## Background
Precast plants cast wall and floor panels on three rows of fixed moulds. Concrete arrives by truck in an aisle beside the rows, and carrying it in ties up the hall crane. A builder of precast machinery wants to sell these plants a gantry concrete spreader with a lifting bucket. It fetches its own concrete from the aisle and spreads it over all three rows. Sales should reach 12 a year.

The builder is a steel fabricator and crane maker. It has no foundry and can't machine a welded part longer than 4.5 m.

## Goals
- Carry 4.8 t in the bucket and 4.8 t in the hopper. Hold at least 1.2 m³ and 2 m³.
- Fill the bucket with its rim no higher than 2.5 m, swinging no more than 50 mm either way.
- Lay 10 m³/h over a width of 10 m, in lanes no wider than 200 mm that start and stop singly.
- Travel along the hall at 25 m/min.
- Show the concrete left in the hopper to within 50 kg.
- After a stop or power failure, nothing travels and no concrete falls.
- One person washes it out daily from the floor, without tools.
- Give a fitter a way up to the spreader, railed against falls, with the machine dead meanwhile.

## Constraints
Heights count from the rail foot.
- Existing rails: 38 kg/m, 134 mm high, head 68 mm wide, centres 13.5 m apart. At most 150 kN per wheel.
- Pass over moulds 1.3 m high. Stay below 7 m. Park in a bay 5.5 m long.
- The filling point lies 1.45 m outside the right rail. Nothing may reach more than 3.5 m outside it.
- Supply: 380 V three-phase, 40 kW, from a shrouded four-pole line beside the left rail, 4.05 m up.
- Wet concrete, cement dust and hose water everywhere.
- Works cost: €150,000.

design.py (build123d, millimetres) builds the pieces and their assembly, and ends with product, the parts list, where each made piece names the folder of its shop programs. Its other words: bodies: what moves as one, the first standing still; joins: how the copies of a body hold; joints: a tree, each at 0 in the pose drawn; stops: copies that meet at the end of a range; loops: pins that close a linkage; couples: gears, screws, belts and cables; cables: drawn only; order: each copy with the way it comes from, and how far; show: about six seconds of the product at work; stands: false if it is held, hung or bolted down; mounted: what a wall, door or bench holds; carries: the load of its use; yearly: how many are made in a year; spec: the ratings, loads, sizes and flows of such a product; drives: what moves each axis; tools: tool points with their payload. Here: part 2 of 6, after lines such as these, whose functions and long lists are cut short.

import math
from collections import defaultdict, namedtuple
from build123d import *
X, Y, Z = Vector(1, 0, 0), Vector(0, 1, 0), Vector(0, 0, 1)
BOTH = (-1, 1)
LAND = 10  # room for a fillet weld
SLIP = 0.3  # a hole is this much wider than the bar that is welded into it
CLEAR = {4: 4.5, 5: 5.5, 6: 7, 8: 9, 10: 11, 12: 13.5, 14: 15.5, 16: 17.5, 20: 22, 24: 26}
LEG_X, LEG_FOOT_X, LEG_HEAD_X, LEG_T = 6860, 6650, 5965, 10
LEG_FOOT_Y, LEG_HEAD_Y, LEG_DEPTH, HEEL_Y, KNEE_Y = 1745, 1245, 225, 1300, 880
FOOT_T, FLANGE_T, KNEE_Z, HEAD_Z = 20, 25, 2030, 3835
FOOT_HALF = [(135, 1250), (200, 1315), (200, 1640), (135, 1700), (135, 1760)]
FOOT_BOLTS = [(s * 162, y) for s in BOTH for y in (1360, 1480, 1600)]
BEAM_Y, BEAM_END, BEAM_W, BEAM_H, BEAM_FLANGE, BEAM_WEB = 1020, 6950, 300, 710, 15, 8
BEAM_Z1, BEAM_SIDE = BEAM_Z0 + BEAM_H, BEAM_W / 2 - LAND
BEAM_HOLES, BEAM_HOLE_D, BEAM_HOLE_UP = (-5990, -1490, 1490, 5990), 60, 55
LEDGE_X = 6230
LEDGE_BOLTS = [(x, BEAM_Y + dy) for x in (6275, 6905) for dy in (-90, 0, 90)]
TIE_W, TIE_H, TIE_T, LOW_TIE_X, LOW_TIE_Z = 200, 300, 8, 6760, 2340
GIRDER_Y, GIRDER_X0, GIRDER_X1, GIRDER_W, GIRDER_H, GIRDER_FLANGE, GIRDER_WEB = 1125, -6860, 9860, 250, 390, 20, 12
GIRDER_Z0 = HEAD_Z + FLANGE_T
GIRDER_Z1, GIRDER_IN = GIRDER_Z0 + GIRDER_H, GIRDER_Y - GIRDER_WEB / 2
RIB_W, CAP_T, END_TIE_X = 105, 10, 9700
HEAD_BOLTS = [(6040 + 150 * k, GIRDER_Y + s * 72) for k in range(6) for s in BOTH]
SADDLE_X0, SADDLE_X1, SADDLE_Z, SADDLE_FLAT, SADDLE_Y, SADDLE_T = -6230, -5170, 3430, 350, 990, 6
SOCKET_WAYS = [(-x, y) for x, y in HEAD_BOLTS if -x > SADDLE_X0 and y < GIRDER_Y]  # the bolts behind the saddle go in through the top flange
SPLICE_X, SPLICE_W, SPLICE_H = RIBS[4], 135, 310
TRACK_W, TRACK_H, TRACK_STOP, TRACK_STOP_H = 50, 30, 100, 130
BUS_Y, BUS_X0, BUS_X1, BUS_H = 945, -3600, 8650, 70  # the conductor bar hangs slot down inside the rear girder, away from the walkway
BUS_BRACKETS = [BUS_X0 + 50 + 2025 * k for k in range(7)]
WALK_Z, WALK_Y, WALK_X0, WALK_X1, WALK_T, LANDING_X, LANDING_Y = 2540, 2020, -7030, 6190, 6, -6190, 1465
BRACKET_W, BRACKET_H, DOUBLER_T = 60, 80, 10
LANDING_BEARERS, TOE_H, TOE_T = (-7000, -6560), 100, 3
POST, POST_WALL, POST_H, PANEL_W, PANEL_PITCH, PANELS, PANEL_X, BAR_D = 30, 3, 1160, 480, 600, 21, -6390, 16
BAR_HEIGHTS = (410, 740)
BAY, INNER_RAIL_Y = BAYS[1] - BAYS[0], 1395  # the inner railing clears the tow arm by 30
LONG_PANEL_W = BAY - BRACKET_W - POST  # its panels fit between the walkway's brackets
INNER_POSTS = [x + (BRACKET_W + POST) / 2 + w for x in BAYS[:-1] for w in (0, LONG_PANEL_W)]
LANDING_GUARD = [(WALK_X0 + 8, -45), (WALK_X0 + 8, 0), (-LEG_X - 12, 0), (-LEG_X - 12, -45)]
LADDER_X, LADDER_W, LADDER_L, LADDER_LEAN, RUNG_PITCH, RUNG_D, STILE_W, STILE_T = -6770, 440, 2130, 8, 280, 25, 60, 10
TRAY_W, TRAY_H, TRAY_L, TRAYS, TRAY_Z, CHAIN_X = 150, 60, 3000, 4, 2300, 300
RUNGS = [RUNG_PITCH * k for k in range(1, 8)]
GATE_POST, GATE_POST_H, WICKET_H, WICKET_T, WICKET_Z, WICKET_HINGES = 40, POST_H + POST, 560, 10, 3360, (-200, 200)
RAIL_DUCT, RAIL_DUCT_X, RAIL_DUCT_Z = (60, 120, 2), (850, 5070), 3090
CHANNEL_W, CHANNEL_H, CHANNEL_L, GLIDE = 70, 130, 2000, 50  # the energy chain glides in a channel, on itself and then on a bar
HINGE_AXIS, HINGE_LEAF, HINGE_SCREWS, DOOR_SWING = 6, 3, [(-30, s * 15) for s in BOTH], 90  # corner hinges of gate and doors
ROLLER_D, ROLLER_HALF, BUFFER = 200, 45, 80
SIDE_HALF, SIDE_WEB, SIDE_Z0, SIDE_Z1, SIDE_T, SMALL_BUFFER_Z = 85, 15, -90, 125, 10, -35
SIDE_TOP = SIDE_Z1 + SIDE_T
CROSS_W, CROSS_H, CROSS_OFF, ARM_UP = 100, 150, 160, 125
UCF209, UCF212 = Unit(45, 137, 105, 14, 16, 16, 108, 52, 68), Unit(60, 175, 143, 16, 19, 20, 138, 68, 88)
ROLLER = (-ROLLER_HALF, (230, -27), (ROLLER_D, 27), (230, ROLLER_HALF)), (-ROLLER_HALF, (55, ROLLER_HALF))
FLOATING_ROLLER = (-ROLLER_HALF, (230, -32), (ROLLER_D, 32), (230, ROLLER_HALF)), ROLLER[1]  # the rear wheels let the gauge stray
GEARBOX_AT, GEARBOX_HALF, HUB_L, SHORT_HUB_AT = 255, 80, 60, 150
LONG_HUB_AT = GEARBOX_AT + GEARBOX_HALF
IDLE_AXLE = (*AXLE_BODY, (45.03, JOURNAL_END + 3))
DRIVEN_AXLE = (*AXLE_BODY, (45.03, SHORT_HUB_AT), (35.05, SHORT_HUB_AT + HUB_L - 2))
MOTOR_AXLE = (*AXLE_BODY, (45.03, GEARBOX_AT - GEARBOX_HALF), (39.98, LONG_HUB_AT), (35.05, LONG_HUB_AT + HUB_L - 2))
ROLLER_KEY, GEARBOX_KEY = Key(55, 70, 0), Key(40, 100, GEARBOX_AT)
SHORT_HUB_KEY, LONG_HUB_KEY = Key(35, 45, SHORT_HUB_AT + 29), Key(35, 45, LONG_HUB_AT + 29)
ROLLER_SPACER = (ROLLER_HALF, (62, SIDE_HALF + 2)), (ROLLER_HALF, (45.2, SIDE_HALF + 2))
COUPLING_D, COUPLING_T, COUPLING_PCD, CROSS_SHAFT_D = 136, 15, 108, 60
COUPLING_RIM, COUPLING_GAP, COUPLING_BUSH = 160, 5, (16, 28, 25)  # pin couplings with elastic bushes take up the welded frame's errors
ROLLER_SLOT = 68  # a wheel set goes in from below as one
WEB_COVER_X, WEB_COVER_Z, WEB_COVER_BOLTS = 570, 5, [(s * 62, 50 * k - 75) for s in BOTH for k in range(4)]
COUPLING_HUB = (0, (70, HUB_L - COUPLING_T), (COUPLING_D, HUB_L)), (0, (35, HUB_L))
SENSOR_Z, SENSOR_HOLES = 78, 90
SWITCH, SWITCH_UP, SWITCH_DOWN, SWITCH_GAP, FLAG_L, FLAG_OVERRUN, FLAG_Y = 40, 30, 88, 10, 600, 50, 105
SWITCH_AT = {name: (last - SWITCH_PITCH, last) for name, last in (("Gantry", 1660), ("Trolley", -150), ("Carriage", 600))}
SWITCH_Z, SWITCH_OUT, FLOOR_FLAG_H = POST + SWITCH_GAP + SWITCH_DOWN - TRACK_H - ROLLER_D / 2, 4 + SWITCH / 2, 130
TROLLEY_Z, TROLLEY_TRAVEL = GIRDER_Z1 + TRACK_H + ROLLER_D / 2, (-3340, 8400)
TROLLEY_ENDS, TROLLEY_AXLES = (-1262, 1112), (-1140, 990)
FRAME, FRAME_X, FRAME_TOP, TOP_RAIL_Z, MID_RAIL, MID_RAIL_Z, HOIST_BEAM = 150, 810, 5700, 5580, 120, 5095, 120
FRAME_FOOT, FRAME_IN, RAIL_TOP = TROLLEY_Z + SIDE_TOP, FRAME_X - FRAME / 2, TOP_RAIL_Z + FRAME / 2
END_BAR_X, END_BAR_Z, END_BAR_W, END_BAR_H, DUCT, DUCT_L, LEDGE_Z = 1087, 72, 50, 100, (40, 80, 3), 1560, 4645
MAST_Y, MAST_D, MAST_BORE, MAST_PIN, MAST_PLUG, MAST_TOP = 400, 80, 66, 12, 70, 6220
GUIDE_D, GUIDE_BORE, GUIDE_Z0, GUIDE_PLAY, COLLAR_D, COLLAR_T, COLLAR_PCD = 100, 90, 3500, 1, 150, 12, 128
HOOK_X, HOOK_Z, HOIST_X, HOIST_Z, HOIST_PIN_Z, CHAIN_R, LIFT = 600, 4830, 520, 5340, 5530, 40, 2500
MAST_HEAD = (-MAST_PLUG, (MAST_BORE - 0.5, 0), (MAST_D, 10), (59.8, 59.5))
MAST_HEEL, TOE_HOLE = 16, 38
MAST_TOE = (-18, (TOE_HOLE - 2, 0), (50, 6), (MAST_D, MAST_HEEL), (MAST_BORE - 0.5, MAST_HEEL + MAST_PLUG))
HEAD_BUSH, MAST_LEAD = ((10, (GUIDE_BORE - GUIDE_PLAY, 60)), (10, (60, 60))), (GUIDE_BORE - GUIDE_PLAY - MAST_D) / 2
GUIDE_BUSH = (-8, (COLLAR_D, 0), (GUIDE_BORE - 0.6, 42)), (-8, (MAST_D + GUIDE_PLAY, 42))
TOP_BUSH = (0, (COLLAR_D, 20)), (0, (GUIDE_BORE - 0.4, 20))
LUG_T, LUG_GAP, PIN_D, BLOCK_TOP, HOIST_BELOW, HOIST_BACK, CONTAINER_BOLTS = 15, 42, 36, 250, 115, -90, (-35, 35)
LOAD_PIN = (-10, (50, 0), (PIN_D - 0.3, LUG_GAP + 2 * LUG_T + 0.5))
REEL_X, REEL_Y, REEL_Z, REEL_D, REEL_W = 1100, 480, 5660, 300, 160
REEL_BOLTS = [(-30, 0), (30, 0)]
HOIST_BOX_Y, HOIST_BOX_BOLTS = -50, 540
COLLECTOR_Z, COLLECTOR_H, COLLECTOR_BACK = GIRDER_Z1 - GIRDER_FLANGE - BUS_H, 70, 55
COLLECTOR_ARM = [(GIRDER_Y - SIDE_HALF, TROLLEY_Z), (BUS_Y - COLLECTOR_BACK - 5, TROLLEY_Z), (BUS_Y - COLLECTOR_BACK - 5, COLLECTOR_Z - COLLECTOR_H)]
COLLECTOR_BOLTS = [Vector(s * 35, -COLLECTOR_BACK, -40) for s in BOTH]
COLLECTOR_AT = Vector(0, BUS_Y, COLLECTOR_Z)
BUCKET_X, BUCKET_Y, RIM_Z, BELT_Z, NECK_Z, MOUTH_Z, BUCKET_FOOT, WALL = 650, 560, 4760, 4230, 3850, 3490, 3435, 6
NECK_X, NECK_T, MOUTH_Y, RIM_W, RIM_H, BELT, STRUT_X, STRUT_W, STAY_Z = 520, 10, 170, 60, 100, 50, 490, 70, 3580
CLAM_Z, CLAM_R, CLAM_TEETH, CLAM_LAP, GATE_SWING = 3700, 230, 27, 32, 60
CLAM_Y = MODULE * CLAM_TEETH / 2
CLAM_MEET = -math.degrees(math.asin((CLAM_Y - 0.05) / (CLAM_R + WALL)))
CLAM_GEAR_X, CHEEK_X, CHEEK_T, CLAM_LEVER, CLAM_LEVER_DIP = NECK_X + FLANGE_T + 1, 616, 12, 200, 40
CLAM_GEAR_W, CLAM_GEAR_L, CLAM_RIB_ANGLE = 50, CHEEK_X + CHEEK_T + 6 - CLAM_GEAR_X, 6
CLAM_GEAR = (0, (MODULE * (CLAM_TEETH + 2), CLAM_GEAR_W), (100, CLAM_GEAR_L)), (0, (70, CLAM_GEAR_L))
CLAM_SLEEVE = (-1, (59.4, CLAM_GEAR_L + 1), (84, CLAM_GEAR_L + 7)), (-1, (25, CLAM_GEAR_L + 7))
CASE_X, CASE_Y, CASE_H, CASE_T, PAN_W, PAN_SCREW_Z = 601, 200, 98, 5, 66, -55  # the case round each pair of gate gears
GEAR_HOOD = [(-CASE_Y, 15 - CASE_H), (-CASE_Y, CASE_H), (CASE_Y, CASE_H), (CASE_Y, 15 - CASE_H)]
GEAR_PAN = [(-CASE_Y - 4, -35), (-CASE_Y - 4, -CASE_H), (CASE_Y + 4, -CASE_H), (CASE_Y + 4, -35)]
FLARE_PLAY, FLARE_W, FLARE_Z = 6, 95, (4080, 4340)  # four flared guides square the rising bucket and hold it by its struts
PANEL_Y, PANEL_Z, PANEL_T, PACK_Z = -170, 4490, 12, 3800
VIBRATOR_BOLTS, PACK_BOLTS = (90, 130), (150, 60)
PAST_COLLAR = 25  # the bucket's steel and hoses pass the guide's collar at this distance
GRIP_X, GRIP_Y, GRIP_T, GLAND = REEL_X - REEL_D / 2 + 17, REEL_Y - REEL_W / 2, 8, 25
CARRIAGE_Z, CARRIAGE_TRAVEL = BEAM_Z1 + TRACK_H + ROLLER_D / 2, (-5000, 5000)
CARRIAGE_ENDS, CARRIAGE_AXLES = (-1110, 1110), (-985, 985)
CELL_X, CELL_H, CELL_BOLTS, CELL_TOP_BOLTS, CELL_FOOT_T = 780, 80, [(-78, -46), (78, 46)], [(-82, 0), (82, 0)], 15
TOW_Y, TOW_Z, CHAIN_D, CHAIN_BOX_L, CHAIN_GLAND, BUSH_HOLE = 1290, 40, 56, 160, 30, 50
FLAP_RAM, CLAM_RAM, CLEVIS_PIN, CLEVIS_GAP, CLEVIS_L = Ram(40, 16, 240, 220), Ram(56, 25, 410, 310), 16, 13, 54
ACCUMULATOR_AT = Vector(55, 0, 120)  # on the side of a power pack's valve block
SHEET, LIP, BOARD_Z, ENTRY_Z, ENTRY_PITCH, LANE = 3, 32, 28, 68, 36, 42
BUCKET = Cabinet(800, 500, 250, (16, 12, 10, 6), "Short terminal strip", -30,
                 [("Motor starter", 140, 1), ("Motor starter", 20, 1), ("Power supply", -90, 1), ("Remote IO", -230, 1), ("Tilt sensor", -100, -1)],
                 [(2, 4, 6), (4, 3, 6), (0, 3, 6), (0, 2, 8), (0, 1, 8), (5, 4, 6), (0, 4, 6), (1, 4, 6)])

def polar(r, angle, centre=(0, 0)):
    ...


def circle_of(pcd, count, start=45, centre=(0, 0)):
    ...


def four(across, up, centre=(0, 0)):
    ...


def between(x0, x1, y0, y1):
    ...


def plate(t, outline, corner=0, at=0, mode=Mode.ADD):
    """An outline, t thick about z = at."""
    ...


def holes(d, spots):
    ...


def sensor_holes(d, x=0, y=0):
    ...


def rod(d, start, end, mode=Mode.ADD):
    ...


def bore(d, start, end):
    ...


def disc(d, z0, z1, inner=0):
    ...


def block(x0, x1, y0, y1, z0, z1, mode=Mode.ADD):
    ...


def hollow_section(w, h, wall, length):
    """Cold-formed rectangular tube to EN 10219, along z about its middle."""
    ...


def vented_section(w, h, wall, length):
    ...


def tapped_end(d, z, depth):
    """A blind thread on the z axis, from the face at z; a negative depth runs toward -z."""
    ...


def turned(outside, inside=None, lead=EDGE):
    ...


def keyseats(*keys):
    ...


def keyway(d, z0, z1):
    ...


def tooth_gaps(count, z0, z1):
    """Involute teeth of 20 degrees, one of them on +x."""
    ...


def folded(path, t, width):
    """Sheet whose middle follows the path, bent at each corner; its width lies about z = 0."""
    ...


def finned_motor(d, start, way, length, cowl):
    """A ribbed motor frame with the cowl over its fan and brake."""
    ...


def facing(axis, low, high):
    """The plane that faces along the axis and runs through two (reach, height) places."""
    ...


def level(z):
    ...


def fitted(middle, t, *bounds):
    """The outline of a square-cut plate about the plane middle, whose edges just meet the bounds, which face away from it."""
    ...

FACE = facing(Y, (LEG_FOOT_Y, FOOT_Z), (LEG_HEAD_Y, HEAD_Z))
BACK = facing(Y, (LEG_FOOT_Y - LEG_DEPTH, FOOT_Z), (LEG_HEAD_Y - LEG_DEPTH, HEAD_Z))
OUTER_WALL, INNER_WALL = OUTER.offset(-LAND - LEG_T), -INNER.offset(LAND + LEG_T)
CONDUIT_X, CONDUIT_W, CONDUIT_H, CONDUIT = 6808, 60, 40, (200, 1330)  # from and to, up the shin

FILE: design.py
def make_button_pad():
    with BuildPart() as pad:
        plate(LEG_T, four(SENSOR_HOLES + 30, 60), 8)
        sensor_holes(6)
    return pad.part


def make_leg_conduit():
    with BuildPart() as conduit:
        hollow_section(CONDUIT_W, CONDUIT_H, 2, CONDUIT[1] - CONDUIT[0])
    return conduit.part


def make_leg_diaphragm():
    with BuildPart() as diaphragm:
        plate(LEG_T, fitted(level(KNEE_Z - LEG_T / 2), LEG_T, -BACK.offset(-40), OUTER_WALL, FACE.offset(-LEG_T), INNER_WALL))
        holes(60, [(6600, 1410)])
    return diaphragm.part


def make_knee_plate():
    with BuildPart() as knee:
        plate(FLANGE_T, between(LEDGE_X, BEAM_END, KNEE_Y - 20, 1290))
        holes(CLEAR[24], LEDGE_BOLTS)
    return knee.part


def make_foot_plate():
    with BuildPart() as foot:
        plate(FOOT_T, FOOT_HALF + [(-x, y) for x, y in FOOT_HALF[::-1]])
        holes(CLEAR[24], FOOT_BOLTS)
    return foot.part


def make_head_plate():
    with BuildPart() as head:
        plate(FLANGE_T, between(LEG_HEAD_X - LAND, LEG_X + LAND, GIRDER_Y - GIRDER_W / 2, LEG_HEAD_Y + LAND))
        holes(24, HEAD_BOLTS)
    return head.part


# Lower beams

def make_beam_top_flange():
    with BuildPart() as flange:
        plate(BEAM_FLANGE, four(2 * BEAM_END, BEAM_W))
    return flange.part


def make_beam_bottom_flange():
    with BuildPart() as flange:
        plate(BEAM_FLANGE, four(2 * BEAM_END, BEAM_W))
        holes(30, [(s * x, y - BEAM_Y) for x, y in LEDGE_BOLTS for s in BOTH])
    return flange.part


def make_beam_web():
    with BuildPart() as web:
        plate(BEAM_WEB, four(2 * BEAM_END, BEAM_H - 2 * BEAM_FLANGE))
        holes(BEAM_HOLE_D, [(x, BEAM_HOLE_UP) for x in BEAM_HOLES])
    return web.part


def make_beam_diaphragm():
    with BuildPart() as diaphragm:
        plate(WALL, four(2 * (BEAM_SIDE - BEAM_WEB), BEAM_H - 2 * BEAM_FLANGE))
        plate(WALL, four(120, 400), 50, mode=Mode.SUBTRACT)
    return diaphragm.part


def make_beam_cap():
    with BuildPart() as cap:
        plate(CAP_T, four(2 * BEAM_SIDE, BEAM_H))
    return cap.part


def make_beam_sole():
    with BuildPart() as sole:
        plate(FLANGE_T, between(LEDGE_X, BEAM_END, BEAM_Y - BEAM_SIDE, BEAM_Y + BEAM_SIDE))
        holes(24, LEDGE_BOLTS)
    return sole.part


def make_lower_tie():
    with BuildPart() as tie:
        vented_section(TIE_W, TIE_H, TIE_T, 2 * (BEAM_Y - BEAM_SIDE))
    return tie.part


def track_ends(travel, ends):
    """Where the buffers meet their stops."""
    return [t + e + s * (SIDE_T + BUFFER) for t, e, s in zip(travel, ends, BOTH)]


LOWER_TRACK, UPPER_TRACK, TRACK_LENGTHS = track_ends(CARRIAGE_TRAVEL, CARRIAGE_ENDS), track_ends(TROLLEY_TRAVEL, TROLLEY_ENDS), 3


def make_lower_track(ends=LOWER_TRACK):
    with BuildPart() as track:
        Box(TRACK_W, TRACK_H, (ends[1] - ends[0]) / TRACK_LENGTHS)
    return track.part


def make_upper_track():
    return make_lower_track(UPPER_TRACK)


def make_track_stop():
    with BuildPart() as stop:
        vented_section(TRACK_STOP, TRACK_STOP, 8, TRACK_STOP_H)
    return stop.part


def make_stop_cap():
    with BuildPart() as cap:
        plate(CAP_T, four(TRACK_STOP - 8, TRACK_STOP - 8), 12)
    return cap.part


def make_laser_target():
    """Carries the distance laser's reflecting foil"""
    with BuildPart() as target:
        plate(WALL, between(-60, 60, 0, 270))
    return target.part


def make_track_flag():
    with BuildPart() as flag:
        hollow_section(POST, POST, POST_WALL, FLAG_L)
    return flag.part


# Upper girders

GIRDER_CLEAR = GIRDER_H - 2 * GIRDER_FLANGE


def make_girder_top_flange():
    with BuildPart() as flange:
        plate(GIRDER_FLANGE, between(GIRDER_X0, GIRDER_X1, -GIRDER_W / 2, GIRDER_W / 2))
        holes(60, [(x, y - GIRDER_Y) for x, y in SOCKET_WAYS])
    return flange.part


def make_splice_plate():
    with BuildPart() as splice:
        plate(CAP_T, four(SPLICE_W, SPLICE_H), 8)
    return splice.part


def make_girder_bottom_flange():
    with BuildPart() as flange:
        plate(GIRDER_FLANGE, between(GIRDER_X0, GIRDER_X1, -GIRDER_W / 2, GIRDER_W / 2))
        holes(CLEAR[24], [(s * x, y - GIRDER_Y) for x, y in HEAD_BOLTS for s in BOTH])
    return flange.part


def make_girder_web():
    with BuildPart() as web:
        plate(GIRDER_WEB, between(GIRDER_X0, GIRDER_X1, -GIRDER_CLEAR / 2, GIRDER_CLEAR / 2))
    return web.part


def make_girder_rib():
    half, snipe = GIRDER_CLEAR / 2, 20
    with BuildPart() as rib:
        plate(CAP_T, [(0, snipe - half), (snipe, -half), (RIB_W, -half), (RIB_W, half), (snipe, half), (0, half - snipe)])
    return rib.part


def make_girder_cap():
    with BuildPart() as cap:
        plate(CAP_T, four(GIRDER_W, GIRDER_H))
    return cap.part


def make_collector_cap():
    """The cap that carries the mains collector."""
    with BuildPart() as cap:
        plate(CAP_T, four(GIRDER_W, GIRDER_H))
        holes(10, [(s * 70, 0) for s in BOTH])
    return cap.part


def make_end_tie():
    with BuildPart() as tie:
        vented_section(TIE_W, TIE_H, TIE_T, 2 * GIRDER_IN)
    return tie.part


SADDLE_TOP = GIRDER_Z1 - GIRDER_FLANGE - 20
BELLY_HALF = [(SADDLE_FLAT - 5, SADDLE_Z + 15), (SADDLE_Y - 15, GIRDER_Z0 - 2), (SADDLE_Y - 15, SADDLE_TOP)]
BELLY = [(-y, z) for y, z in BELLY_HALF[::-1]] + BELLY_HALF
BELLY_W = SADDLE_X1 - SADDLE_X0 - 2 * SADDLE_T


def make_saddle_cheek():
    half = [(SADDLE_FLAT, SADDLE_Z), (SADDLE_Y, GIRDER_Z0 - 10), (SADDLE_Y, GIRDER_Z0 + GIRDER_FLANGE), (GIRDER_IN, GIRDER_Z0 + GIRDER_FLANGE), (GIRDER_IN, SADDLE_TOP)]
    with BuildPart() as cheek:
        plate(SADDLE_T, half + [(-y, z) for y, z in half[::-1]])
    return cheek.part


def make_saddle_belly():
    with BuildPart() as belly:
        folded(BELLY, SADDLE_T, BELLY_W)
    return belly.part


def make_saddle_lid():
    with BuildPart() as lid:
        plate(SADDLE_T, between(SADDLE_X0 - LAND, SADDLE_X1 + LAND, -SADDLE_Y, SADDLE_Y))
        holes(12, [(SADDLE_X0 + 100, 0)])
    return lid.part


def make_bus_bracket():
    with BuildPart() as bracket:
        plate(10, between(-45, 45, BUS_Y - 35, GIRDER_Y - GIRDER_W / 2))
        holes(CLEAR[10], [(0, BUS_Y)])
    return bracket.part


def make_conductor_bar():
    with BuildPart() as bar:
        block(BUS_X0, BUS_X1, -28, 28, 0, BUS_H)
        for x in BUS_BRACKETS:
            bore(10, (x, 0, BUS_H), (x, 0, BUS_H - 16))
    return bar.part


def make_mains_collector():
    """A sprung arm whose insulated shoes run inside the hall's shrouded conductor line"""
    with BuildPart() as collector:
        plate(10, four(180, 100), 10, 5)
        block(-20, 20, -20, 20, 10, 260)
        block(-90, 90, -110, 110, 260, 310)
        with Locations((0, 0, 325)), GridLocations(0, 50, 1, 4):
            Box(150, 16, 30)
        holes(CLEAR[10], [(s * 70, 0) for s in BOTH])
    return collector.part


def make_collector_screen():
    """Stands between the landing and the mains collector, right up to the conductor line"""
    with BuildPart() as screen:
        plate(WALL, between(-305, 0, -185, 400), 10)
    return screen.part


# Walkway

WALK_IN, STRINGER_Y = BEAM_Y + BEAM_SIDE, WALK_Y - BRACKET_W / 2


def make_walkway_bracket():
    with BuildPart() as bracket:
        vented_section(BRACKET_W, BRACKET_H, 5, WALK_Y - BRACKET_W - WALK_IN - DOUBLER_T)
    return bracket.part


def make_landing_bearer():
    with BuildPart() as bearer:
        hollow_section(BRACKET_W, BRACKET_H, 5, WALK_Y - BRACKET_W - LANDING_Y)
    return bearer.part


def make_web_doubler():
    """Spreads a bracket's load over the thin web"""
    with BuildPart() as doubler:
        plate(DOUBLER_T, four(120, 160), 20)
    return doubler.part


STRINGER_L = (WALK_X1 - WALK_X0) / 4


def make_walkway_stringer():
    with BuildPart() as stringer:
        hollow_section(BRACKET_W, BRACKET_H, 5, STRINGER_L)
    return stringer.part


def chain_box_holes(x):
    holes(BUSH_HOLE, [(x, TOW_Y)])
    holes(6, [(x, TOW_Y + s * SENSOR_HOLES / 2) for s in BOTH])


def make_chain_end_box():
    """Holds one end of the energy chain; its cable leaves by the gland below"""
    with BuildPart() as box:
        sensor_foot()
        plate(80, four(70, CHAIN_BOX_L), 6, 40)
        disc(44, -CHAIN_GLAND, 0)
    return box.part


def make_walkway_deck():
    with BuildPart() as deck:
        plate(WALK_T, [(WALK_X0, LANDING_Y), (LANDING_X, LANDING_Y), (LANDING_X, WALK_IN + 20), (WALK_X1, WALK_IN + 20), (WALK_X1, WALK_Y), (WALK_X0, WALK_Y)])
        chain_box_holes(CHAIN_X)
        for x in INNER_POSTS:
            plate(WALK_T, four(POST + 2, POST + 2, (x, INNER_RAIL_Y)), mode=Mode.SUBTRACT)
    return deck.part


TRAY = [(SHEET / 2, TRAY_H), (SHEET / 2, -SHEET / 2), (TRAY_W + SHEET / 2, -SHEET / 2), (TRAY_W + SHEET / 2, TRAY_H)]


def make_cable_tray():
    with BuildPart() as tray:
        folded(TRAY, SHEET, TRAY_L - LAND)
    return tray.part


def make_chain_channel():
    with BuildPart() as channel:
        plate(CASE_T, four(CHANNEL_L - LAND, CHANNEL_H))
    return channel.part


def make_glide_bar():
    with BuildPart() as bar:
        hollow_section(GLIDE, GLIDE, 3, CHANNEL_L - 2)
    return bar.part


def make_rail_duct():
    with BuildPart() as duct:
        hollow_section(*RAIL_DUCT, RAIL_DUCT_X[1] - RAIL_DUCT_X[0])
    return duct.part


def make_hinge_post(screws=tuple(z + dz for z in WICKET_HINGES for _, dz in HINGE_SCREWS)):
    """Carries the ladder's stile up to the hand rail"""
    with BuildPart() as post:
        hollow_section(GATE_POST, GATE_POST, 5, GATE_POST_H)
        for z in screws:
            spot = Z * (z + WICKET_Z - WALK_Z + BRACKET_H - GATE_POST_H / 2)
            bore(6, spot, spot + X * GATE_POST)
    return post.part


def make_switch_post():
    return make_hinge_post((-SENSOR_HOLES / 2, SENSOR_HOLES / 2))


def make_wicket():
    """The gate at the ladder's head, from its hinged edge; its free edge covers the gate switch"""
    reach = -LADDER_W - GATE_POST
    with BuildPart() as wicket:
        plate(WICKET_T, between(reach - 30, 0, -WICKET_H / 2, WICKET_H / 2), 10)
        plate(WICKET_T, between(reach + GATE_POST, -55, 35 - WICKET_H / 2, WICKET_H / 2 - 35), 20, mode=Mode.SUBTRACT)
        holes(6, [(x, y + dy) for y in WICKET_HINGES for x, dy in HINGE_SCREWS])
    return wicket.part


def make_gate_switch():
    with BuildPart() as switch:
        sensor_foot()
        plate(26, four(60, 34), 3, 17)
    return switch.part


def make_hinge_frame_leaf():
    """A door's outer face lies in y = 0 and its frame's side in x = 0. The horns stop the door when it is square"""
    with BuildPart() as leaf:
        block(0, HINGE_LEAF, -42, -0.5, -30, 30)
        rod(6, (HINGE_AXIS, HINGE_AXIS, -30), (HINGE_AXIS, HINGE_AXIS, 30))
        for z0, z1 in ((-30, -15.2), (15.2, 30)):
            block(0, HINGE_LEAF, -0.5, HINGE_AXIS - 1, z0, z1)
            block(HINGE_LEAF, 9, HINGE_AXIS, 22, z0, z1)
            rod(11, (HINGE_AXIS, HINGE_AXIS, z0), (HINGE_AXIS, HINGE_AXIS, z1))
        for y, z in HINGE_SCREWS:
            bore(CLEAR[6], (0, y, z), (HINGE_LEAF, y, z))
    return leaf.part


def make_hinge_door_leaf():
    with BuildPart() as leaf:
        block(-42, -0.5, 0, HINGE_LEAF, -30, 30)
        block(-0.5, HINGE_AXIS - 1, 0, HINGE_LEAF, -15, 15)
        rod(11, (HINGE_AXIS, HINGE_AXIS, -15), (HINGE_AXIS, HINGE_AXIS, 15))
        bore(6.1, (HINGE_AXIS, HINGE_AXIS, -15), (HINGE_AXIS, HINGE_AXIS, 15))
        for x, z in HINGE_SCREWS:
            bore(CLEAR[6], (x, 0, z), (x, HINGE_LEAF, z))
    return leaf.part


def make_railing_post():
    with BuildPart() as post:
        hollow_section(POST, POST, POST_WALL, POST_H)
        for z in BAR_HEIGHTS:
            bore(BAR_D + SLIP, (-POST, 0, z - POST_H / 2), (POST, 0, z - POST_H / 2))
    return post.part


def make_hand_rail(width=PANEL_W):
    with BuildPart() as rail:
        hollow_section(POST, POST, POST_WALL, width + POST)
    return rail.part


def make_long_hand_rail():
    return make_hand_rail(LONG_PANEL_W)


def make_knee_rail(width=PANEL_W):
    with BuildPart() as rail:
        disc(BAR_D, -width / 2 - 20, width / 2 + 20)
    return rail.part


def make_long_knee_rail():
    return make_knee_rail(LONG_PANEL_W)


def make_toe_board(length=PANEL_PITCH - LAND):
    with BuildPart() as board:
        plate(TOE_T, four(length, TOE_H), 8)
    return board.part


def make_short_toe_board():
    return make_toe_board(PANEL_W + POST)


def make_long_toe_board():
    return make_toe_board(BAY - LAND)


def make_landing_guard():
    """Closes the gap between the landing's end railing and the leg"""
    with BuildPart() as guard:
        folded(LANDING_GUARD, CASE_T, POST_H)
    return guard.part


def make_tube_plug(w=POST, h=POST, wall=POST_WALL, through=False):
    """Shuts a tube's end, or with a way through it keeps cables off its edge"""
    with BuildPart() as plug:
        plate(4, four(w, h), 2 * wall, 2)
        plate(12, four(w - 2 * wall + 0.06, h - 2 * wall + 0.06), wall, -6)
        if through:
            plate(24, four(w - 2 * wall - 3, h - 2 * wall - 3), wall, mode=Mode.SUBTRACT)
    return plug.part


LADDER_Y = WALK_Y + GATE_POST
POSTS = [PANEL_X + k * PANEL_PITCH + x for k in range(PANELS) for x in (0, PANEL_W)]
LADDER_DOWN = polar(1, LADDER_LEAN - 90)


def on_ladder(down, out=0):
    """(y, z) of a place on the stile, measured down its middle from the deck."""
    return LADDER_Y + STILE_W / 2 + out + down * LADDER_DOWN[0], WALK_Z + down * LADDER_DOWN[1]


def make_ladder_stile():
    with BuildPart() as stile:
        plate(STILE_T, [(LADDER_Y, WALK_Z), (LADDER_Y, WALK_Z - BRACKET_H), on_ladder(LADDER_L, -STILE_W / 2), on_ladder(LADDER_L, STILE_W / 2), on_ladder(0, STILE_W / 2)])
        holes(RUNG_D + SLIP, [on_ladder(down) for down in RUNGS])
    return stile.part


def make_ladder_rung():
    with BuildPart() as rung:
        disc(RUNG_D, -LADDER_W / 2 - 12, LADDER_W / 2 + 12)
    return rung.part


# Running gear of trolley and carriage

def make_trolley_web(name="Trolley", ends=TROLLEY_ENDS, axles=TROLLEY_AXLES, covers=()):
    with BuildPart() as web:
        plate(SIDE_WEB, between(*ends, SIDE_Z0, SIDE_Z1))
        for x in axles:
            holes(ROLLER_SLOT, [(x, 0)])
            plate(SIDE_WEB, between(x - ROLLER_SLOT / 2, x + ROLLER_SLOT / 2, SIDE_Z0, 0), mode=Mode.SUBTRACT)
            holes(UCF209.screw, four(UCF209.bolts, UCF209.bolts, (x, 0)))
        for x in SWITCH_AT[name]:
            sensor_holes(6, x, SWITCH_Z)
        for x in covers:
            holes(50, [(x, 45)])  # inspection hole
            holes(8, [(x + dx, WEB_COVER_Z + dz) for dx, dz in WEB_COVER_BOLTS])
    return web.part


def make_carriage_web():
    return make_trolley_web("Carriage", CARRIAGE_ENDS, CARRIAGE_AXLES, (-WEB_COVER_X, WEB_COVER_X))


def make_web_cover():
    with BuildPart() as cover:
        plate(SHEET, four(156, 180), 6)
        holes(CLEAR[8], WEB_COVER_BOLTS)
    return cover.part


def make_trolley_top():
    with BuildPart() as top:
        plate(SIDE_T, between(*TROLLEY_ENDS, -SIDE_HALF, SIDE_HALF))
        holes(20, [(s * FRAME_X, 0) for s in BOTH])  # vents of the posts
    return top.part


def make_carriage_top():
    with BuildPart() as top:
        plate(SIDE_T, between(*CARRIAGE_ENDS, -SIDE_HALF, SIDE_HALF))
        holes(10, [(s * CELL_X + x, y) for s in BOTH for x, y in CELL_BOLTS])
    return top.part


def make_side_beam_bottom():
    with BuildPart() as bottom:
        plate(SIDE_T, four(1660, 2 * (SIDE_HALF - SIDE_WEB)))
    return bottom.part


def make_side_beam_end():
    with BuildPart() as end:
        plate(SIDE_T, between(-SIDE_HALF, SIDE_HALF, SIDE_Z0, SIDE_TOP))
        holes(10, [(0, SMALL_BUFFER_Z)])
        sensor_holes(6, 0, SENSOR_Z)
    return end.part


def make_trolley_cross_member(gauge=GIRDER_Y):
    with BuildPart() as member:
        vented_section(CROSS_W, CROSS_H, 8, 2 * (gauge - SIDE_HALF))
    return member.part


def make_carriage_cross_member():
    return make_trolley_cross_member(BEAM_Y)


def make_torque_lug():
    with BuildPart() as lug:
        plate(20, [(-34, CROSS_H / 2), (34, CROSS_H / 2), (28, ARM_UP + 28), (-28, ARM_UP + 28)])
        holes(16, [(0, ARM_UP)])
    return lug.part


def make_track_wheel(outline=ROLLER):
    with BuildPart() as wheel:
        turned(*outline)
        keyway(ROLLER_KEY.d, -ROLLER_HALF, ROLLER_HALF)
    return wheel.part


def make_floating_wheel():
    return make_track_wheel(FLOATING_ROLLER)


def make_idle_axle(steps=IDLE_AXLE, keys=()):
    with BuildPart() as axle:
        turned(steps)
        keyseats(ROLLER_KEY, *keys)
    return axle.part


def make_driven_axle():
    return make_idle_axle(DRIVEN_AXLE, [SHORT_HUB_KEY])


def make_motor_axle():
    return make_idle_axle(MOTOR_AXLE, [GEARBOX_KEY, LONG_HUB_KEY])


def make_wheel_spacer():
    with BuildPart() as spacer:
        turned(*ROLLER_SPACER)
    return spacer.part


def make_coupling_hub():
    with BuildPart() as hub:
        turned(*COUPLING_HUB)
        keyway(SHORT_HUB_KEY.d, 0, HUB_L)
        holes(12, circle_of(COUPLING_PCD, 4))
    return hub.part


def make_coupling_flange():
    with BuildPart() as flange:
        disc(COUPLING_RIM, -COUPLING_T / 2, COUPLING_T / 2, CROSS_SHAFT_D + SLIP)
        holes(COUPLING_BUSH[1], circle_of(COUPLING_PCD, 4))
    return flange.part


def make_trolley_cross_shaft(gauge=GIRDER_Y):
    with BuildPart() as shaft:
        disc(CROSS_SHAFT_D, SHORT_HUB_AT + HUB_L + COUPLING_GAP + 6 - gauge, gauge - LONG_HUB_AT - HUB_L - COUPLING_GAP - 6, CROSS_SHAFT_D - 10)
    return shaft.part


def make_carriage_cross_shaft():
    return make_trolley_cross_shaft(BEAM_Y)


def make_flange_unit(unit=UCF209):
    with BuildPart() as housing:
        plate(unit.foot, four(unit.square, unit.square), 16, unit.foot / 2)
        disc(unit.boss, unit.foot, unit.high - 12)
        chamfer(housing.edges().sort_by(Axis.Z)[-1], 6)
        holes(unit.race + 0.1, [(0, 0)])
        bore(unit.race + 10.1, (0, 0, 9.95), (0, 0, 30.05))
        holes(unit.hole, four(unit.bolts, unit.bolts))
    return housing.part


def make_flange_insert(unit=UCF209):
    with BuildPart() as ring:
        disc(unit.race, 2, unit.high)
        disc(unit.race + 10, 10, 30)
        holes(unit.bore, [(0, 0)])
    return ring.part


def hollow_shaft_seat(d, z0, z1):
    bore(d + 20.1, (0, 0, z0 - 1), (0, 0, z1 + 1))
    bore(d + 40.1, (0, 0, z0 + 29.9), (0, 0, z1 - 29.9))


def make_hollow_shaft(d=40, z0=-GEARBOX_HALF, z1=GEARBOX_HALF):
    with BuildPart() as shaft:
        disc(d + 20, z0, z1)
        disc(d + 40, z0 + 30, z1 - 30)
        holes(d, [(0, 0)])
        keyway(d, z0, z1)
    return shaft.part


def make_traverse_gearmotor():
    with BuildPart() as case:
        plate(2 * GEARBOX_HALF - 16, between(-90, 160, -88, 88), 40)
        plate(20, [(60, 60), (ARM_UP + 28, 60), (ARM_UP + 28, CROSS_OFF + 28), (ARM_UP - 28, CROSS_OFF + 28), (ARM_UP - 28, 100)])
        rod(160, (160, 0, 0), (175, 0, 0))
        finned_motor(170, (175, 0, 0), X, 370, 160)
        block(220, 330, 70, 135, -50, 50)
        hollow_shaft_seat(40, -GEARBOX_HALF, GEARBOX_HALF)
        holes(CLEAR[16], [(ARM_UP, CROSS_OFF)])
    return case.part


def make_buffer(d=BUFFER, screw=10, stud=SIDE_T):
    with BuildPart() as buffer:
        disc(d, 0, d)
        fillet(buffer.edges().sort_by(Axis.Z)[-1], d / 5)
        disc(screw, -stud, 0)
    return buffer.part


def sensor_foot():
    plate(4, four(SENSOR_HOLES + 16, 40), 5, 2)
    sensor_holes(CLEAR[6])


def make_distance_laser():
    with BuildPart() as laser:
        sensor_foot()
        plate(56, four(66, 110), 8, 32)
        for s in BOTH:
            bore(30, (0, s * 22, 60), (0, s * 22, 57))
    return laser.part


def make_limit_switch():
    """Inductive; its face looks along +y"""
    with BuildPart() as switch:
        sensor_foot()
        plate(SWITCH, between(-SWITCH / 2, SWITCH / 2, -SWITCH_UP, SWITCH_DOWN), 3, SWITCH_OUT)
    return switch.part


def make_stop_button():
    with BuildPart() as button:
        sensor_foot()
        plate(52, four(70, 70), 8, 30)
        disc(22, 56, 70)
        disc(40, 70, 84)
    return button.part


# Hoist frame

def make_frame_post():
    with BuildPart() as post:
        hollow_section(FRAME, FRAME, 8, FRAME_TOP - FRAME_FOOT)
    return post.part


def make_post_cap():
    with BuildPart() as cap:
        plate(CAP_T, four(FRAME - 8, FRAME - 8), 12)
    return cap.part


def make_post_ledge():
    with BuildPart() as ledge:
        plate(12, four(FRAME, 30))
    return ledge.part


def make_lifting_eye():
    with BuildPart() as eye:
        plate(20, [(-60, 0), (60, 0), (55, 80), (25, 120), (-25, 120), (-55, 80)])
        holes(45, [(0, 55)])
    return eye.part


def make_top_rail():
    with BuildPart() as rail:
        vented_section(100, FRAME, 8, 2 * FRAME_IN)
    return rail.part


def make_middle_rail():
    with BuildPart() as rail:
        vented_section(100, MID_RAIL, 6, 2 * FRAME_IN)
    return rail.part


def make_left_end_rail():
    with BuildPart() as rail:
        vented_section(FRAME, FRAME, 8, 2 * GIRDER_Y - FRAME)
        for s in BOTH:
            bore(8, (0, 0, -HOIST_BOX_Y + s * HOIST_BOX_BOLTS / 2), (-FRAME, 0, -HOIST_BOX_Y + s * HOIST_BOX_BOLTS / 2))
    return rail.part


def make_right_end_rail():
    with BuildPart() as rail:
        vented_section(FRAME, FRAME, 8, 2 * GIRDER_Y - FRAME)
        bore(GUIDE_D + SLIP, (0, -FRAME, -MAST_Y), (0, FRAME, -MAST_Y))
        for x, z in circle_of(COLLAR_PCD, 4, centre=(0, -MAST_Y)):
            bore(8, (x, 0, z), (x, FRAME, z))
    return rail.part


def make_frame_gusset():
    with BuildPart() as gusset:
        plate(CAP_T, [(0, 0), (285, 0), (285, 15), (15, 330), (0, 330)])
        holes(90, [(100, 85)])
    return gusset.part


def make_hoist_beam():
    with BuildPart() as beam:
        hollow_section(HOIST_BEAM, HOIST_BEAM, 8, 2 * FRAME_X + 110)
    return beam.part


def make_hoist_hanger():
    beam = RAIL_TOP + HOIST_BEAM / 2 - HOIST_PIN_Z
    with BuildPart() as hanger:
        plate(LUG_T, [(-45, -55), (45, -55), (95, beam - 70), (95, beam + 95), (-95, beam + 95), (-95, beam - 70)], 20)
        plate(LUG_T, four(HOIST_BEAM + 0.6, HOIST_BEAM + 0.6, (0, beam - 0.3)), 15, mode=Mode.SUBTRACT)
        holes(PIN_D, [(0, 0)])
    return hanger.part


def make_load_pin():
    with BuildPart() as pin:
        turned(LOAD_PIN)
        tapped_end(16, LOAD_PIN[-1][1], -26)
    return pin.part


def make_end_bar():
    with BuildPart() as bar:
        vented_section(END_BAR_W, END_BAR_H, 6, 2 * (GIRDER_Y - SIDE_HALF))
    return bar.part


def make_guide_tube():
    """Runs on through the hollow end rail to the top bush, so that the mast's head meets no edge"""
    with BuildPart() as tube:
        disc(GUIDE_D, GUIDE_Z0, RAIL_TOP, GUIDE_BORE)
    return tube.part


def make_guide_flange():
    with BuildPart() as flange:
        disc(COLLAR_D, -COLLAR_T / 2, COLLAR_T / 2, GUIDE_D + SLIP)
        holes(8, circle_of(COLLAR_PCD, 4))
    return flange.part


def make_guide_collar():
    """Clamps the guide bush and carries the wiper"""
    with BuildPart() as collar:
        disc(COLLAR_D, -COLLAR_T / 2, COLLAR_T / 2, GUIDE_BORE)
        holes(CLEAR[8], circle_of(COLLAR_PCD, 4))
    return collar.part


def make_guide_bush(outline=GUIDE_BUSH):
    with BuildPart() as bush:
        turned(*outline)
        holes(CLEAR[8], circle_of(COLLAR_PCD, 4))
    return bush.part


def make_top_bush():
    return make_guide_bush(TOP_BUSH)


def make_head_bush():
    with BuildPart() as bush:
        turned(*HEAD_BUSH, lead=MAST_LEAD)
    return bush.part


def make_bucket_guide():
    face, web, top, bottom = BUCKET_Y + RIM_W + FLARE_PLAY, GIRDER_Y - SIDE_HALF, TROLLEY_Z + SIDE_Z1, TROLLEY_Z + SIDE_Z0 + LAND
    with BuildPart() as guide:
        plate(20, [(web, top), (face + 10, top), (face, top - 25), (face, FLARE_Z[1]), (face + FLARE_W, FLARE_Z[0]), (face + FLARE_W + 40, FLARE_Z[0]), (web - 150, bottom), (web, bottom)])
        holes(140, [(face + 150, FLARE_Z[1] + 20)])
    return guide.part


def make_guide_bracket():
    reach = END_BAR_X - END_BAR_W / 2 - FRAME_X
    with BuildPart() as bracket:
        plate(12, [(-75, -45), (-45, -75), (reach, -75), (reach, 75), (-45, 75), (-75, 45)])
        holes(GUIDE_D + SLIP, [(0, 0)])
        holes(BUSH_HOLE, [(GRIP_X - FRAME_X, GRIP_Y - MAST_Y)])
    return bracket.part


def make_cable_bush():
    with BuildPart() as bush:
        turned((-18, (BUSH_HOLE + 0.06, 0), (BUSH_HOLE + 10, 5)), (-18, (BUSH_HOLE - 10, 5)))
    return bush.part


def make_cable_duct():
    with BuildPart() as duct:
        hollow_section(*DUCT, DUCT_L)
    return duct.part


def make_reel_arm():
    root, low = FRAME_X + FRAME / 2 - REEL_X, TOP_RAIL_Z - REEL_Z
    with BuildPart() as arm:
        plate(10, [(root, low - 50), (55, -30), (55, 30), (-50, 30), (root, low + 50)])
        holes(CLEAR[10], REEL_BOLTS)
    return arm.part


def make_cable_reel():
    with BuildPart() as reel:
        turned((0, (110, 15), (REEL_D - 50, 45), (REEL_D, 55), (REEL_D - 50, REEL_W - 55), (REEL_D, REEL_W - 45), (160, REEL_W)))
        for x, y in REEL_BOLTS:
            bore(10, (x, y, 0), (x, y, 16))
    return reel.part


def make_chain_hoist():
    """About the axis of its chain wheel, y up."""
    hook, pin = HOOK_X - HOIST_X, HOIST_PIN_Z - HOIST_Z
    with BuildPart() as case:
        plate(220, between(HOIST_BACK, 190, -HOIST_BELOW, 120), 60)
        finned_motor(210, (50, 0, 110), Z, 330, 130)
        plate(200, between(-65, 165, -100, 100), 45, -210)
        block(hook - 20, hook + 20, 100, pin, -45, 45)
        rod(90, (hook - 20, pin, 0), (hook + 20, pin, 0))
        bore(PIN_D, (hook - 20, pin, 0), (hook + 20, pin, 0))
        for z in CONTAINER_BOLTS:
            bore(8, (HOIST_BACK, 0, z), (HOIST_BACK + 14, 0, z))
    return case.part


def make_chain_container():
    with BuildPart() as container:
        plate(220, [(-205, -410), (-55, -410), (-40, -130), (-220, -130)], 12)
        plate(210, [(-200, -405), (-60, -405), (-45, -125), (-215, -125)], mode=Mode.SUBTRACT)
        block(HOIST_BACK - 5, HOIST_BACK, -160, -130, -110, 110)
        block(HOIST_BACK - 5, HOIST_BACK, -130, 20, -55, 55)
        for z in CONTAINER_BOLTS:
            bore(CLEAR[8], (HOIST_BACK - 5, 0, z), (HOIST_BACK, 0, z))
    return container.part


def make_hook_block():
    """About the middle of the hook's mouth, y up; its latch is shut."""
    with BuildPart() as hook:
        disc(96, -19, 19, PIN_D)
        rod(36, (0, 40, 0), (0, 95, 0))
        plate(80, [(-45, 90), (45, 90), (75, 170), (70, BLOCK_TOP), (-70, BLOCK_TOP), (-75, 170)], 15)
        rod(60, (0, 180, -46), (0, 180, 46))
        for s in BOTH:  # the buffers round both falls trip the hoist's top switch
            ends = (s * CHAIN_R, BLOCK_TOP, 0), (s * CHAIN_R, HOIST_Z - HOIST_BELOW - HOOK_Z, 0)
            rod(36, *ends)
            bore(22, *ends)
    return hook.part


def make_hoist_control_box():
    with BuildPart() as box:
        plate(120, between(-250, 250, -360, 70), 8, 60)
        plate(4, four(HOIST_BOX_BOLTS + 30, 50), 5, 2)
        holes(CLEAR[8], [(s * HOIST_BOX_BOLTS / 2, 0) for s in BOTH])
    return box.part


def make_collector_arm():
    with BuildPart() as arm:
        folded(COLLECTOR_ARM, 10, 120)
        for x, y, z in (COLLECTOR_AT + spot for spot in COLLECTOR_BOLTS):
            bore(CLEAR[10], (y, z, x), (y - 10, z, x))
    return arm.part


def make_trolley_collector():
    with BuildPart() as collector:
        block(-110, 110, -COLLECTOR_BACK, 20, -COLLECTOR_H, -8)
        block(-80, 80, -8, 8, -8, -0.1)
        for spot in COLLECTOR_BOLTS:
            bore(10, spot, spot + Y * 16)
    return collector.part


# Bucket

SIDE_SLOPE = facing(Y, (MOUTH_Y, MOUTH_Z), (BUCKET_Y + 1, BELT_Z))
END_SLOPE = facing(X, (NECK_X, NECK_Z), (BUCKET_X, BELT_Z))

SIDE_SLOPE_MID, END_SLOPE_MID = SIDE_SLOPE.offset(-WALL / 2), END_SLOPE.offset(-WALL / 2)
FAR_SLOPE = facing(-Y, (MOUTH_Y, MOUTH_Z), (BUCKET_Y + 1, BELT_Z))
CLAM_PIN = polar(CLAM_LEVER, -CLAM_LEVER_DIP)


def make_bucket_side():
    with BuildPart() as side:
        plate(WALL, between(WALL - BUCKET_X, BUCKET_X - WALL, BELT_Z, RIM_Z))
    return side.part


def make_bucket_end():
    with BuildPart() as end:
        plate(WALL, between(-BUCKET_Y, BUCKET_Y, BELT_Z, RIM_Z))
    return end.part


def make_bucket_side_slope():
    neck = facing(X, (NECK_X - NECK_T, MOUTH_Z), (NECK_X - NECK_T, NECK_Z))
    half = fitted(SIDE_SLOPE_MID, WALL, -level(MOUTH_Z), neck, END_SLOPE.offset(-WALL), level(BELT_Z), -Plane.YZ)[:3]
    knee = fitted(SIDE_SLOPE_MID, WALL, neck, -level(NECK_Z), END_SLOPE.offset(-WALL))[:2]
    half = [half[0], *knee, half[2]]
    with BuildPart() as slope:
        plate(WALL, half + [(-x, y) for x, y in half[::-1]])
    return slope.part


def make_lip_rib(length=2 * (NECK_X - NECK_T - LAND)):
    with BuildPart() as rib:
        plate(12, between(-length / 2, length / 2, 0, 45))
    return rib.part


def make_slope_rib():
    return make_lip_rib(450)


def make_bucket_end_slope():
    with BuildPart() as slope:
        plate(WALL, fitted(END_SLOPE_MID, WALL, -level(NECK_Z), SIDE_SLOPE.offset(2), level(BELT_Z), FAR_SLOPE.offset(2)))
    return slope.part


def make_bucket_neck():
    """Its lower edge follows the two gate shells."""
    top = MOUTH_Y + (BUCKET_Y - MOUTH_Y) * (NECK_Z - MOUTH_Z) / (BELT_Z - MOUTH_Z) + LAND
    r = CLAM_R - 2
    middle, tip = (0, CLAM_Z - math.sqrt(r ** 2 - CLAM_Y ** 2)), polar(r, -64, (CLAM_Y, CLAM_Z))
    with BuildPart() as neck:
        with BuildSketch(Plane.XY.offset(-NECK_T / 2)):
            with BuildLine():
                RadiusArc(middle, tip, -r)
                Polyline(tip, (top, NECK_Z), (0, NECK_Z))
                mirror(about=Plane.YZ)
            make_face()
        extrude(amount=NECK_T, dir=Z)
    return neck.part


def make_pivot_pad():
    with BuildPart() as pad:
        plate(FLANGE_T, four(2 * CLAM_Y + 150, 150), 15)
        holes(24, [(s * CLAM_Y, 0) for s in BOTH])
    return pad.part


def make_side_rim():
    with BuildPart() as rim:
        hollow_section(RIM_W, RIM_H, 5, 2 * (BUCKET_X + RIM_W))
    return rim.part


def make_end_rim():
    with BuildPart() as rim:
        vented_section(RIM_W, RIM_H, 5, 2 * BUCKET_Y)
    return rim.part


def make_bucket_strut():
    with BuildPart() as strut:
        vented_section(STRUT_W, RIM_W, 5, RIM_Z - RIM_H - BUCKET_FOOT)
    return strut.part


def make_bucket_stay(length=2 * STRUT_X - STRUT_W):
    with BuildPart() as stay:
        vented_section(BELT, BELT, 4, length)
    return stay.part


SHORT_BELT = BUCKET_X + RIM_W - STRUT_X - STRUT_W / 2


def make_short_belt():
    with BuildPart() as belt:
        hollow_section(BELT, BELT, 4, SHORT_BELT)
    return belt.part


def make_end_belt():
    with BuildPart() as belt:
        vented_section(RIM_W, BELT, 4, 2 * BUCKET_Y)
    return belt.part


def make_bucket_rib():
    return make_bucket_stay(RIM_Z - RIM_H - BELT_Z - BELT)


def make_bucket_lug():
    wall, rim, belt = BUCKET_X - WALL - HOOK_X, RIM_Z - HOOK_Z, BELT_Z + 5 - HOOK_Z
    with BuildPart() as lug:
        plate(LUG_T, [(wall, belt), (wall, rim), (62, rim), (62, 30), (30, 62), (-30, 62), (-62, 30), (-62, -200), (wall - 20, belt)])
        holes(PIN_D, [(0, 0)])
    return lug.part


def make_hose_hook():
    """The wash hose hangs on it."""
    with BuildPart() as hook:
        plate(12, [(0, 0), (-240, 0), (-240, -250), (-185, -250), (-185, -110), (-155, -80), (-105, -80), (-75, -110), (-75, -250), (0, -250)])
    return hook.part


def make_mast_foot():
    half = [(FRAME_X + 70, MAST_Y + 70), (STRUT_X + 110, BUCKET_Y + RIM_W + LAND), (STRUT_X - 45, BUCKET_Y + RIM_W + LAND), (STRUT_X - 45, BUCKET_Y - 30), (FRAME_X - 110, 320)]
    with BuildPart() as foot:
        plate(LUG_T, half + [(x, -y) for x, y in half[::-1]])
        holes(TOE_HOLE, [(FRAME_X, MAST_Y)])
    return foot.part


def make_mast():
    bottom = BUCKET_FOOT + MAST_HEEL - MAST_TOP
    with BuildPart() as mast:
        disc(MAST_D, bottom, 0, MAST_BORE)
        mast_pin_hole(-MAST_PLUG / 2)
        mast_pin_hole(bottom + MAST_PLUG / 2)
    return mast.part


def mast_pin_hole(z):
    bore(MAST_PIN, (-MAST_D, 0, z), (MAST_D, 0, z))


def make_mast_head():
    """Carries the bush that slides in the guide tube"""
    with BuildPart() as head:
        turned(MAST_HEAD)
        mast_pin_hole(-MAST_PLUG / 2)
        tapped_end(16, MAST_HEAD[-1][1], -26)
    return head.part


def make_mast_toe():
    """Rocks 3 degrees in the bucket's foot; the tilt sensor stops the hoists at 1"""
    with BuildPart() as toe:
        turned(MAST_TOE)
        mast_pin_hole(MAST_HEEL + MAST_PLUG / 2)
        tapped_end(16, MAST_TOE[0], 26)
    return toe.part


def make_cabinet_plate():
    w, h, low = BUCKET.w / 2, BUCKET.h / 2, PACK_Z - PANEL_Z
    with BuildPart() as panel:
        plate(PANEL_T, [(-w, h), (-w, -h), (-100, -h), (-100, low - 50), (100, low - 50), (100, -h), (w, -h), (w, h)])
        holes(10, cabinet_bolts(BUCKET) + four(*PACK_BOLTS, (0, low)))
    return panel.part


def make_cable_grip_arm():
    with BuildPart() as arm:
        root, near, far = BUCKET_X + RIM_W, MAST_Y + COLLAR_D / 2 + PAST_COLLAR, BUCKET_Y - LAND
        plate(GRIP_T, [(root, near), (GRIP_X - 28, near), (GRIP_X - 28, GRIP_Y - 28), (GRIP_X + 28, GRIP_Y - 28), (GRIP_X + 28, far), (root, far)])
        holes(GLAND + 0.5, [(GRIP_X, GRIP_Y)])
    return arm.part


def make_gland_nut():
    with BuildPart() as nut:
        with BuildSketch():
            RegularPolygon(15, 6, major_radius=False)
        extrude(amount=6)
        holes(GLAND, [(0, 0)])
    return nut.part


def make_cable_gland():
    """Takes the reel's pull off the cabinet's terminals"""
    with BuildPart() as gland:
        with BuildSketch():
            RegularPolygon(15, 6, major_radius=False)
        extrude(amount=6)
        disc(28, 6, 28)
        disc(GLAND, -15, 0)
        holes(16.1, [(0, 0)])
    return gland.part


def make_vibrator_pad():
    with BuildPart() as pad:
        plate(LUG_T, four(200, 190), 15)
        holes(12, four(*VIBRATOR_BOLTS))
    return pad.part


def make_vibrator():
    with BuildPart() as vibrator:
        plate(16, four(120, 160), 10, 8)
        block(-30, 30, -40, 40, 16, 50)
        rod(100, (-75, 0, 75), (75, 0, 75))
        for s in BOTH:
            rod(116, (s * 70, 0, 75), (s * 135, 0, 75))
        block(-35, 35, -30, 30, 110, 145)
        holes(CLEAR[12], four(*VIBRATOR_BOLTS))
    return vibrator.part


def make_power_pack():
    """Tank below, valve block in the middle, motor above."""
    with BuildPart() as pack:
        plate(10, four(PACK_BOLTS[0] + 30, PACK_BOLTS[1] + 30), 8, 5)
        block(-55, 55, -45, 45, 10, 180)
        plate(170, between(-85, 85, -310, -45), 20, 105)
        finned_motor(160, (0, 45, 105), Y, 270, 90)
        rod(44, (0, 0, 180), (0, 0, 235))
        block(-40, 40, 90, 170, 155, 215)
        bore(20, ACCUMULATOR_AT, ACCUMULATOR_AT - X * 16)
        holes(CLEAR[10], four(*PACK_BOLTS))
    return pack.part


def make_accumulator():
    """Shuts the gates when the power fails, and gives the flaps their speed"""
    with BuildPart() as bottle:
        disc(145, 30, 200)
        fillet(bottle.edges().filter_by(GeomType.CIRCLE), 50)
        disc(40, 0, 215)
        disc(20, -14, 0)
    return bottle.part


def make_gate_shell():
    with BuildPart() as shell:
        with BuildSketch(Plane.XZ.rotated((0, 0, CLAM_MEET - 90))):
            with Locations((CLAM_R + WALL / 2, 0)):
                Rectangle(WALL, 2 * CHEEK_X)
        revolve(axis=Axis.Z, revolution_arc=CLAM_LAP - CLAM_MEET)
    return shell.part


def make_shell_rib():
    with BuildPart() as rib:
        plate(12, between(-CHEEK_X, CHEEK_X, 0, 40))
    return rib.part


def make_gate_cheek():
    r = CLAM_R + WALL + 8
    toe, heel = (1 - CLAM_Y, -math.sqrt(r ** 2 - (CLAM_Y - 1) ** 2)), polar(r, CLAM_LAP - 88)
    with BuildPart() as cheek:
        with BuildSketch(Plane.XY.offset(-CHEEK_T / 2)):
            with BuildLine():
                RadiusArc(toe, heel, -r)
                Polyline(heel, polar(24, -30, CLAM_PIN), polar(24, 50, CLAM_PIN), polar(68, 35), (-68, 0), toe)
            make_face()
            Circle(72)
            with Locations(CLAM_PIN):
                Circle(26)
        extrude(amount=CHEEK_T, dir=Z)
        holes(100 + SLIP, [(0, 0)])
        holes(CLEVIS_PIN, [CLAM_PIN])
    return cheek.part


def make_gate_gear():
    with BuildPart() as gear:
        turned(*CLAM_GEAR)
        tooth_gaps(CLAM_TEETH, 0, CLAM_GEAR_W)
    return gear.part


def make_gear_hood():
    with BuildPart() as hood:
        folded(GEAR_HOOD, CASE_T, CASE_X - NECK_X)
        bore(6, (-2 * CASE_Y, PAN_SCREW_Z, 0), (2 * CASE_Y, PAN_SCREW_Z, 0))
    return hood.part


def make_gear_pan():
    with BuildPart() as pan:
        folded(GEAR_PAN, SHEET, PAN_W)
        bore(CLEAR[6], (-2 * CASE_Y, PAN_SCREW_Z, 0), (2 * CASE_Y, PAN_SCREW_Z, 0))
    return pan.part


def make_gear_shield():
    """The hubs of the gears enter its slots from below"""
    with BuildPart() as shield:
        plate(SHEET, four(2 * CASE_Y + 14, 2 * CASE_H + 14), 12)
        for s in BOTH:
            plate(SHEET, four(132, 240, (s * (CLAM_Y + 12), -66)), 45, mode=Mode.SUBTRACT)
    return shield.part


def make_gate_sleeve():
    with BuildPart() as sleeve:
        turned(*CLAM_SLEEVE)
    return sleeve.part
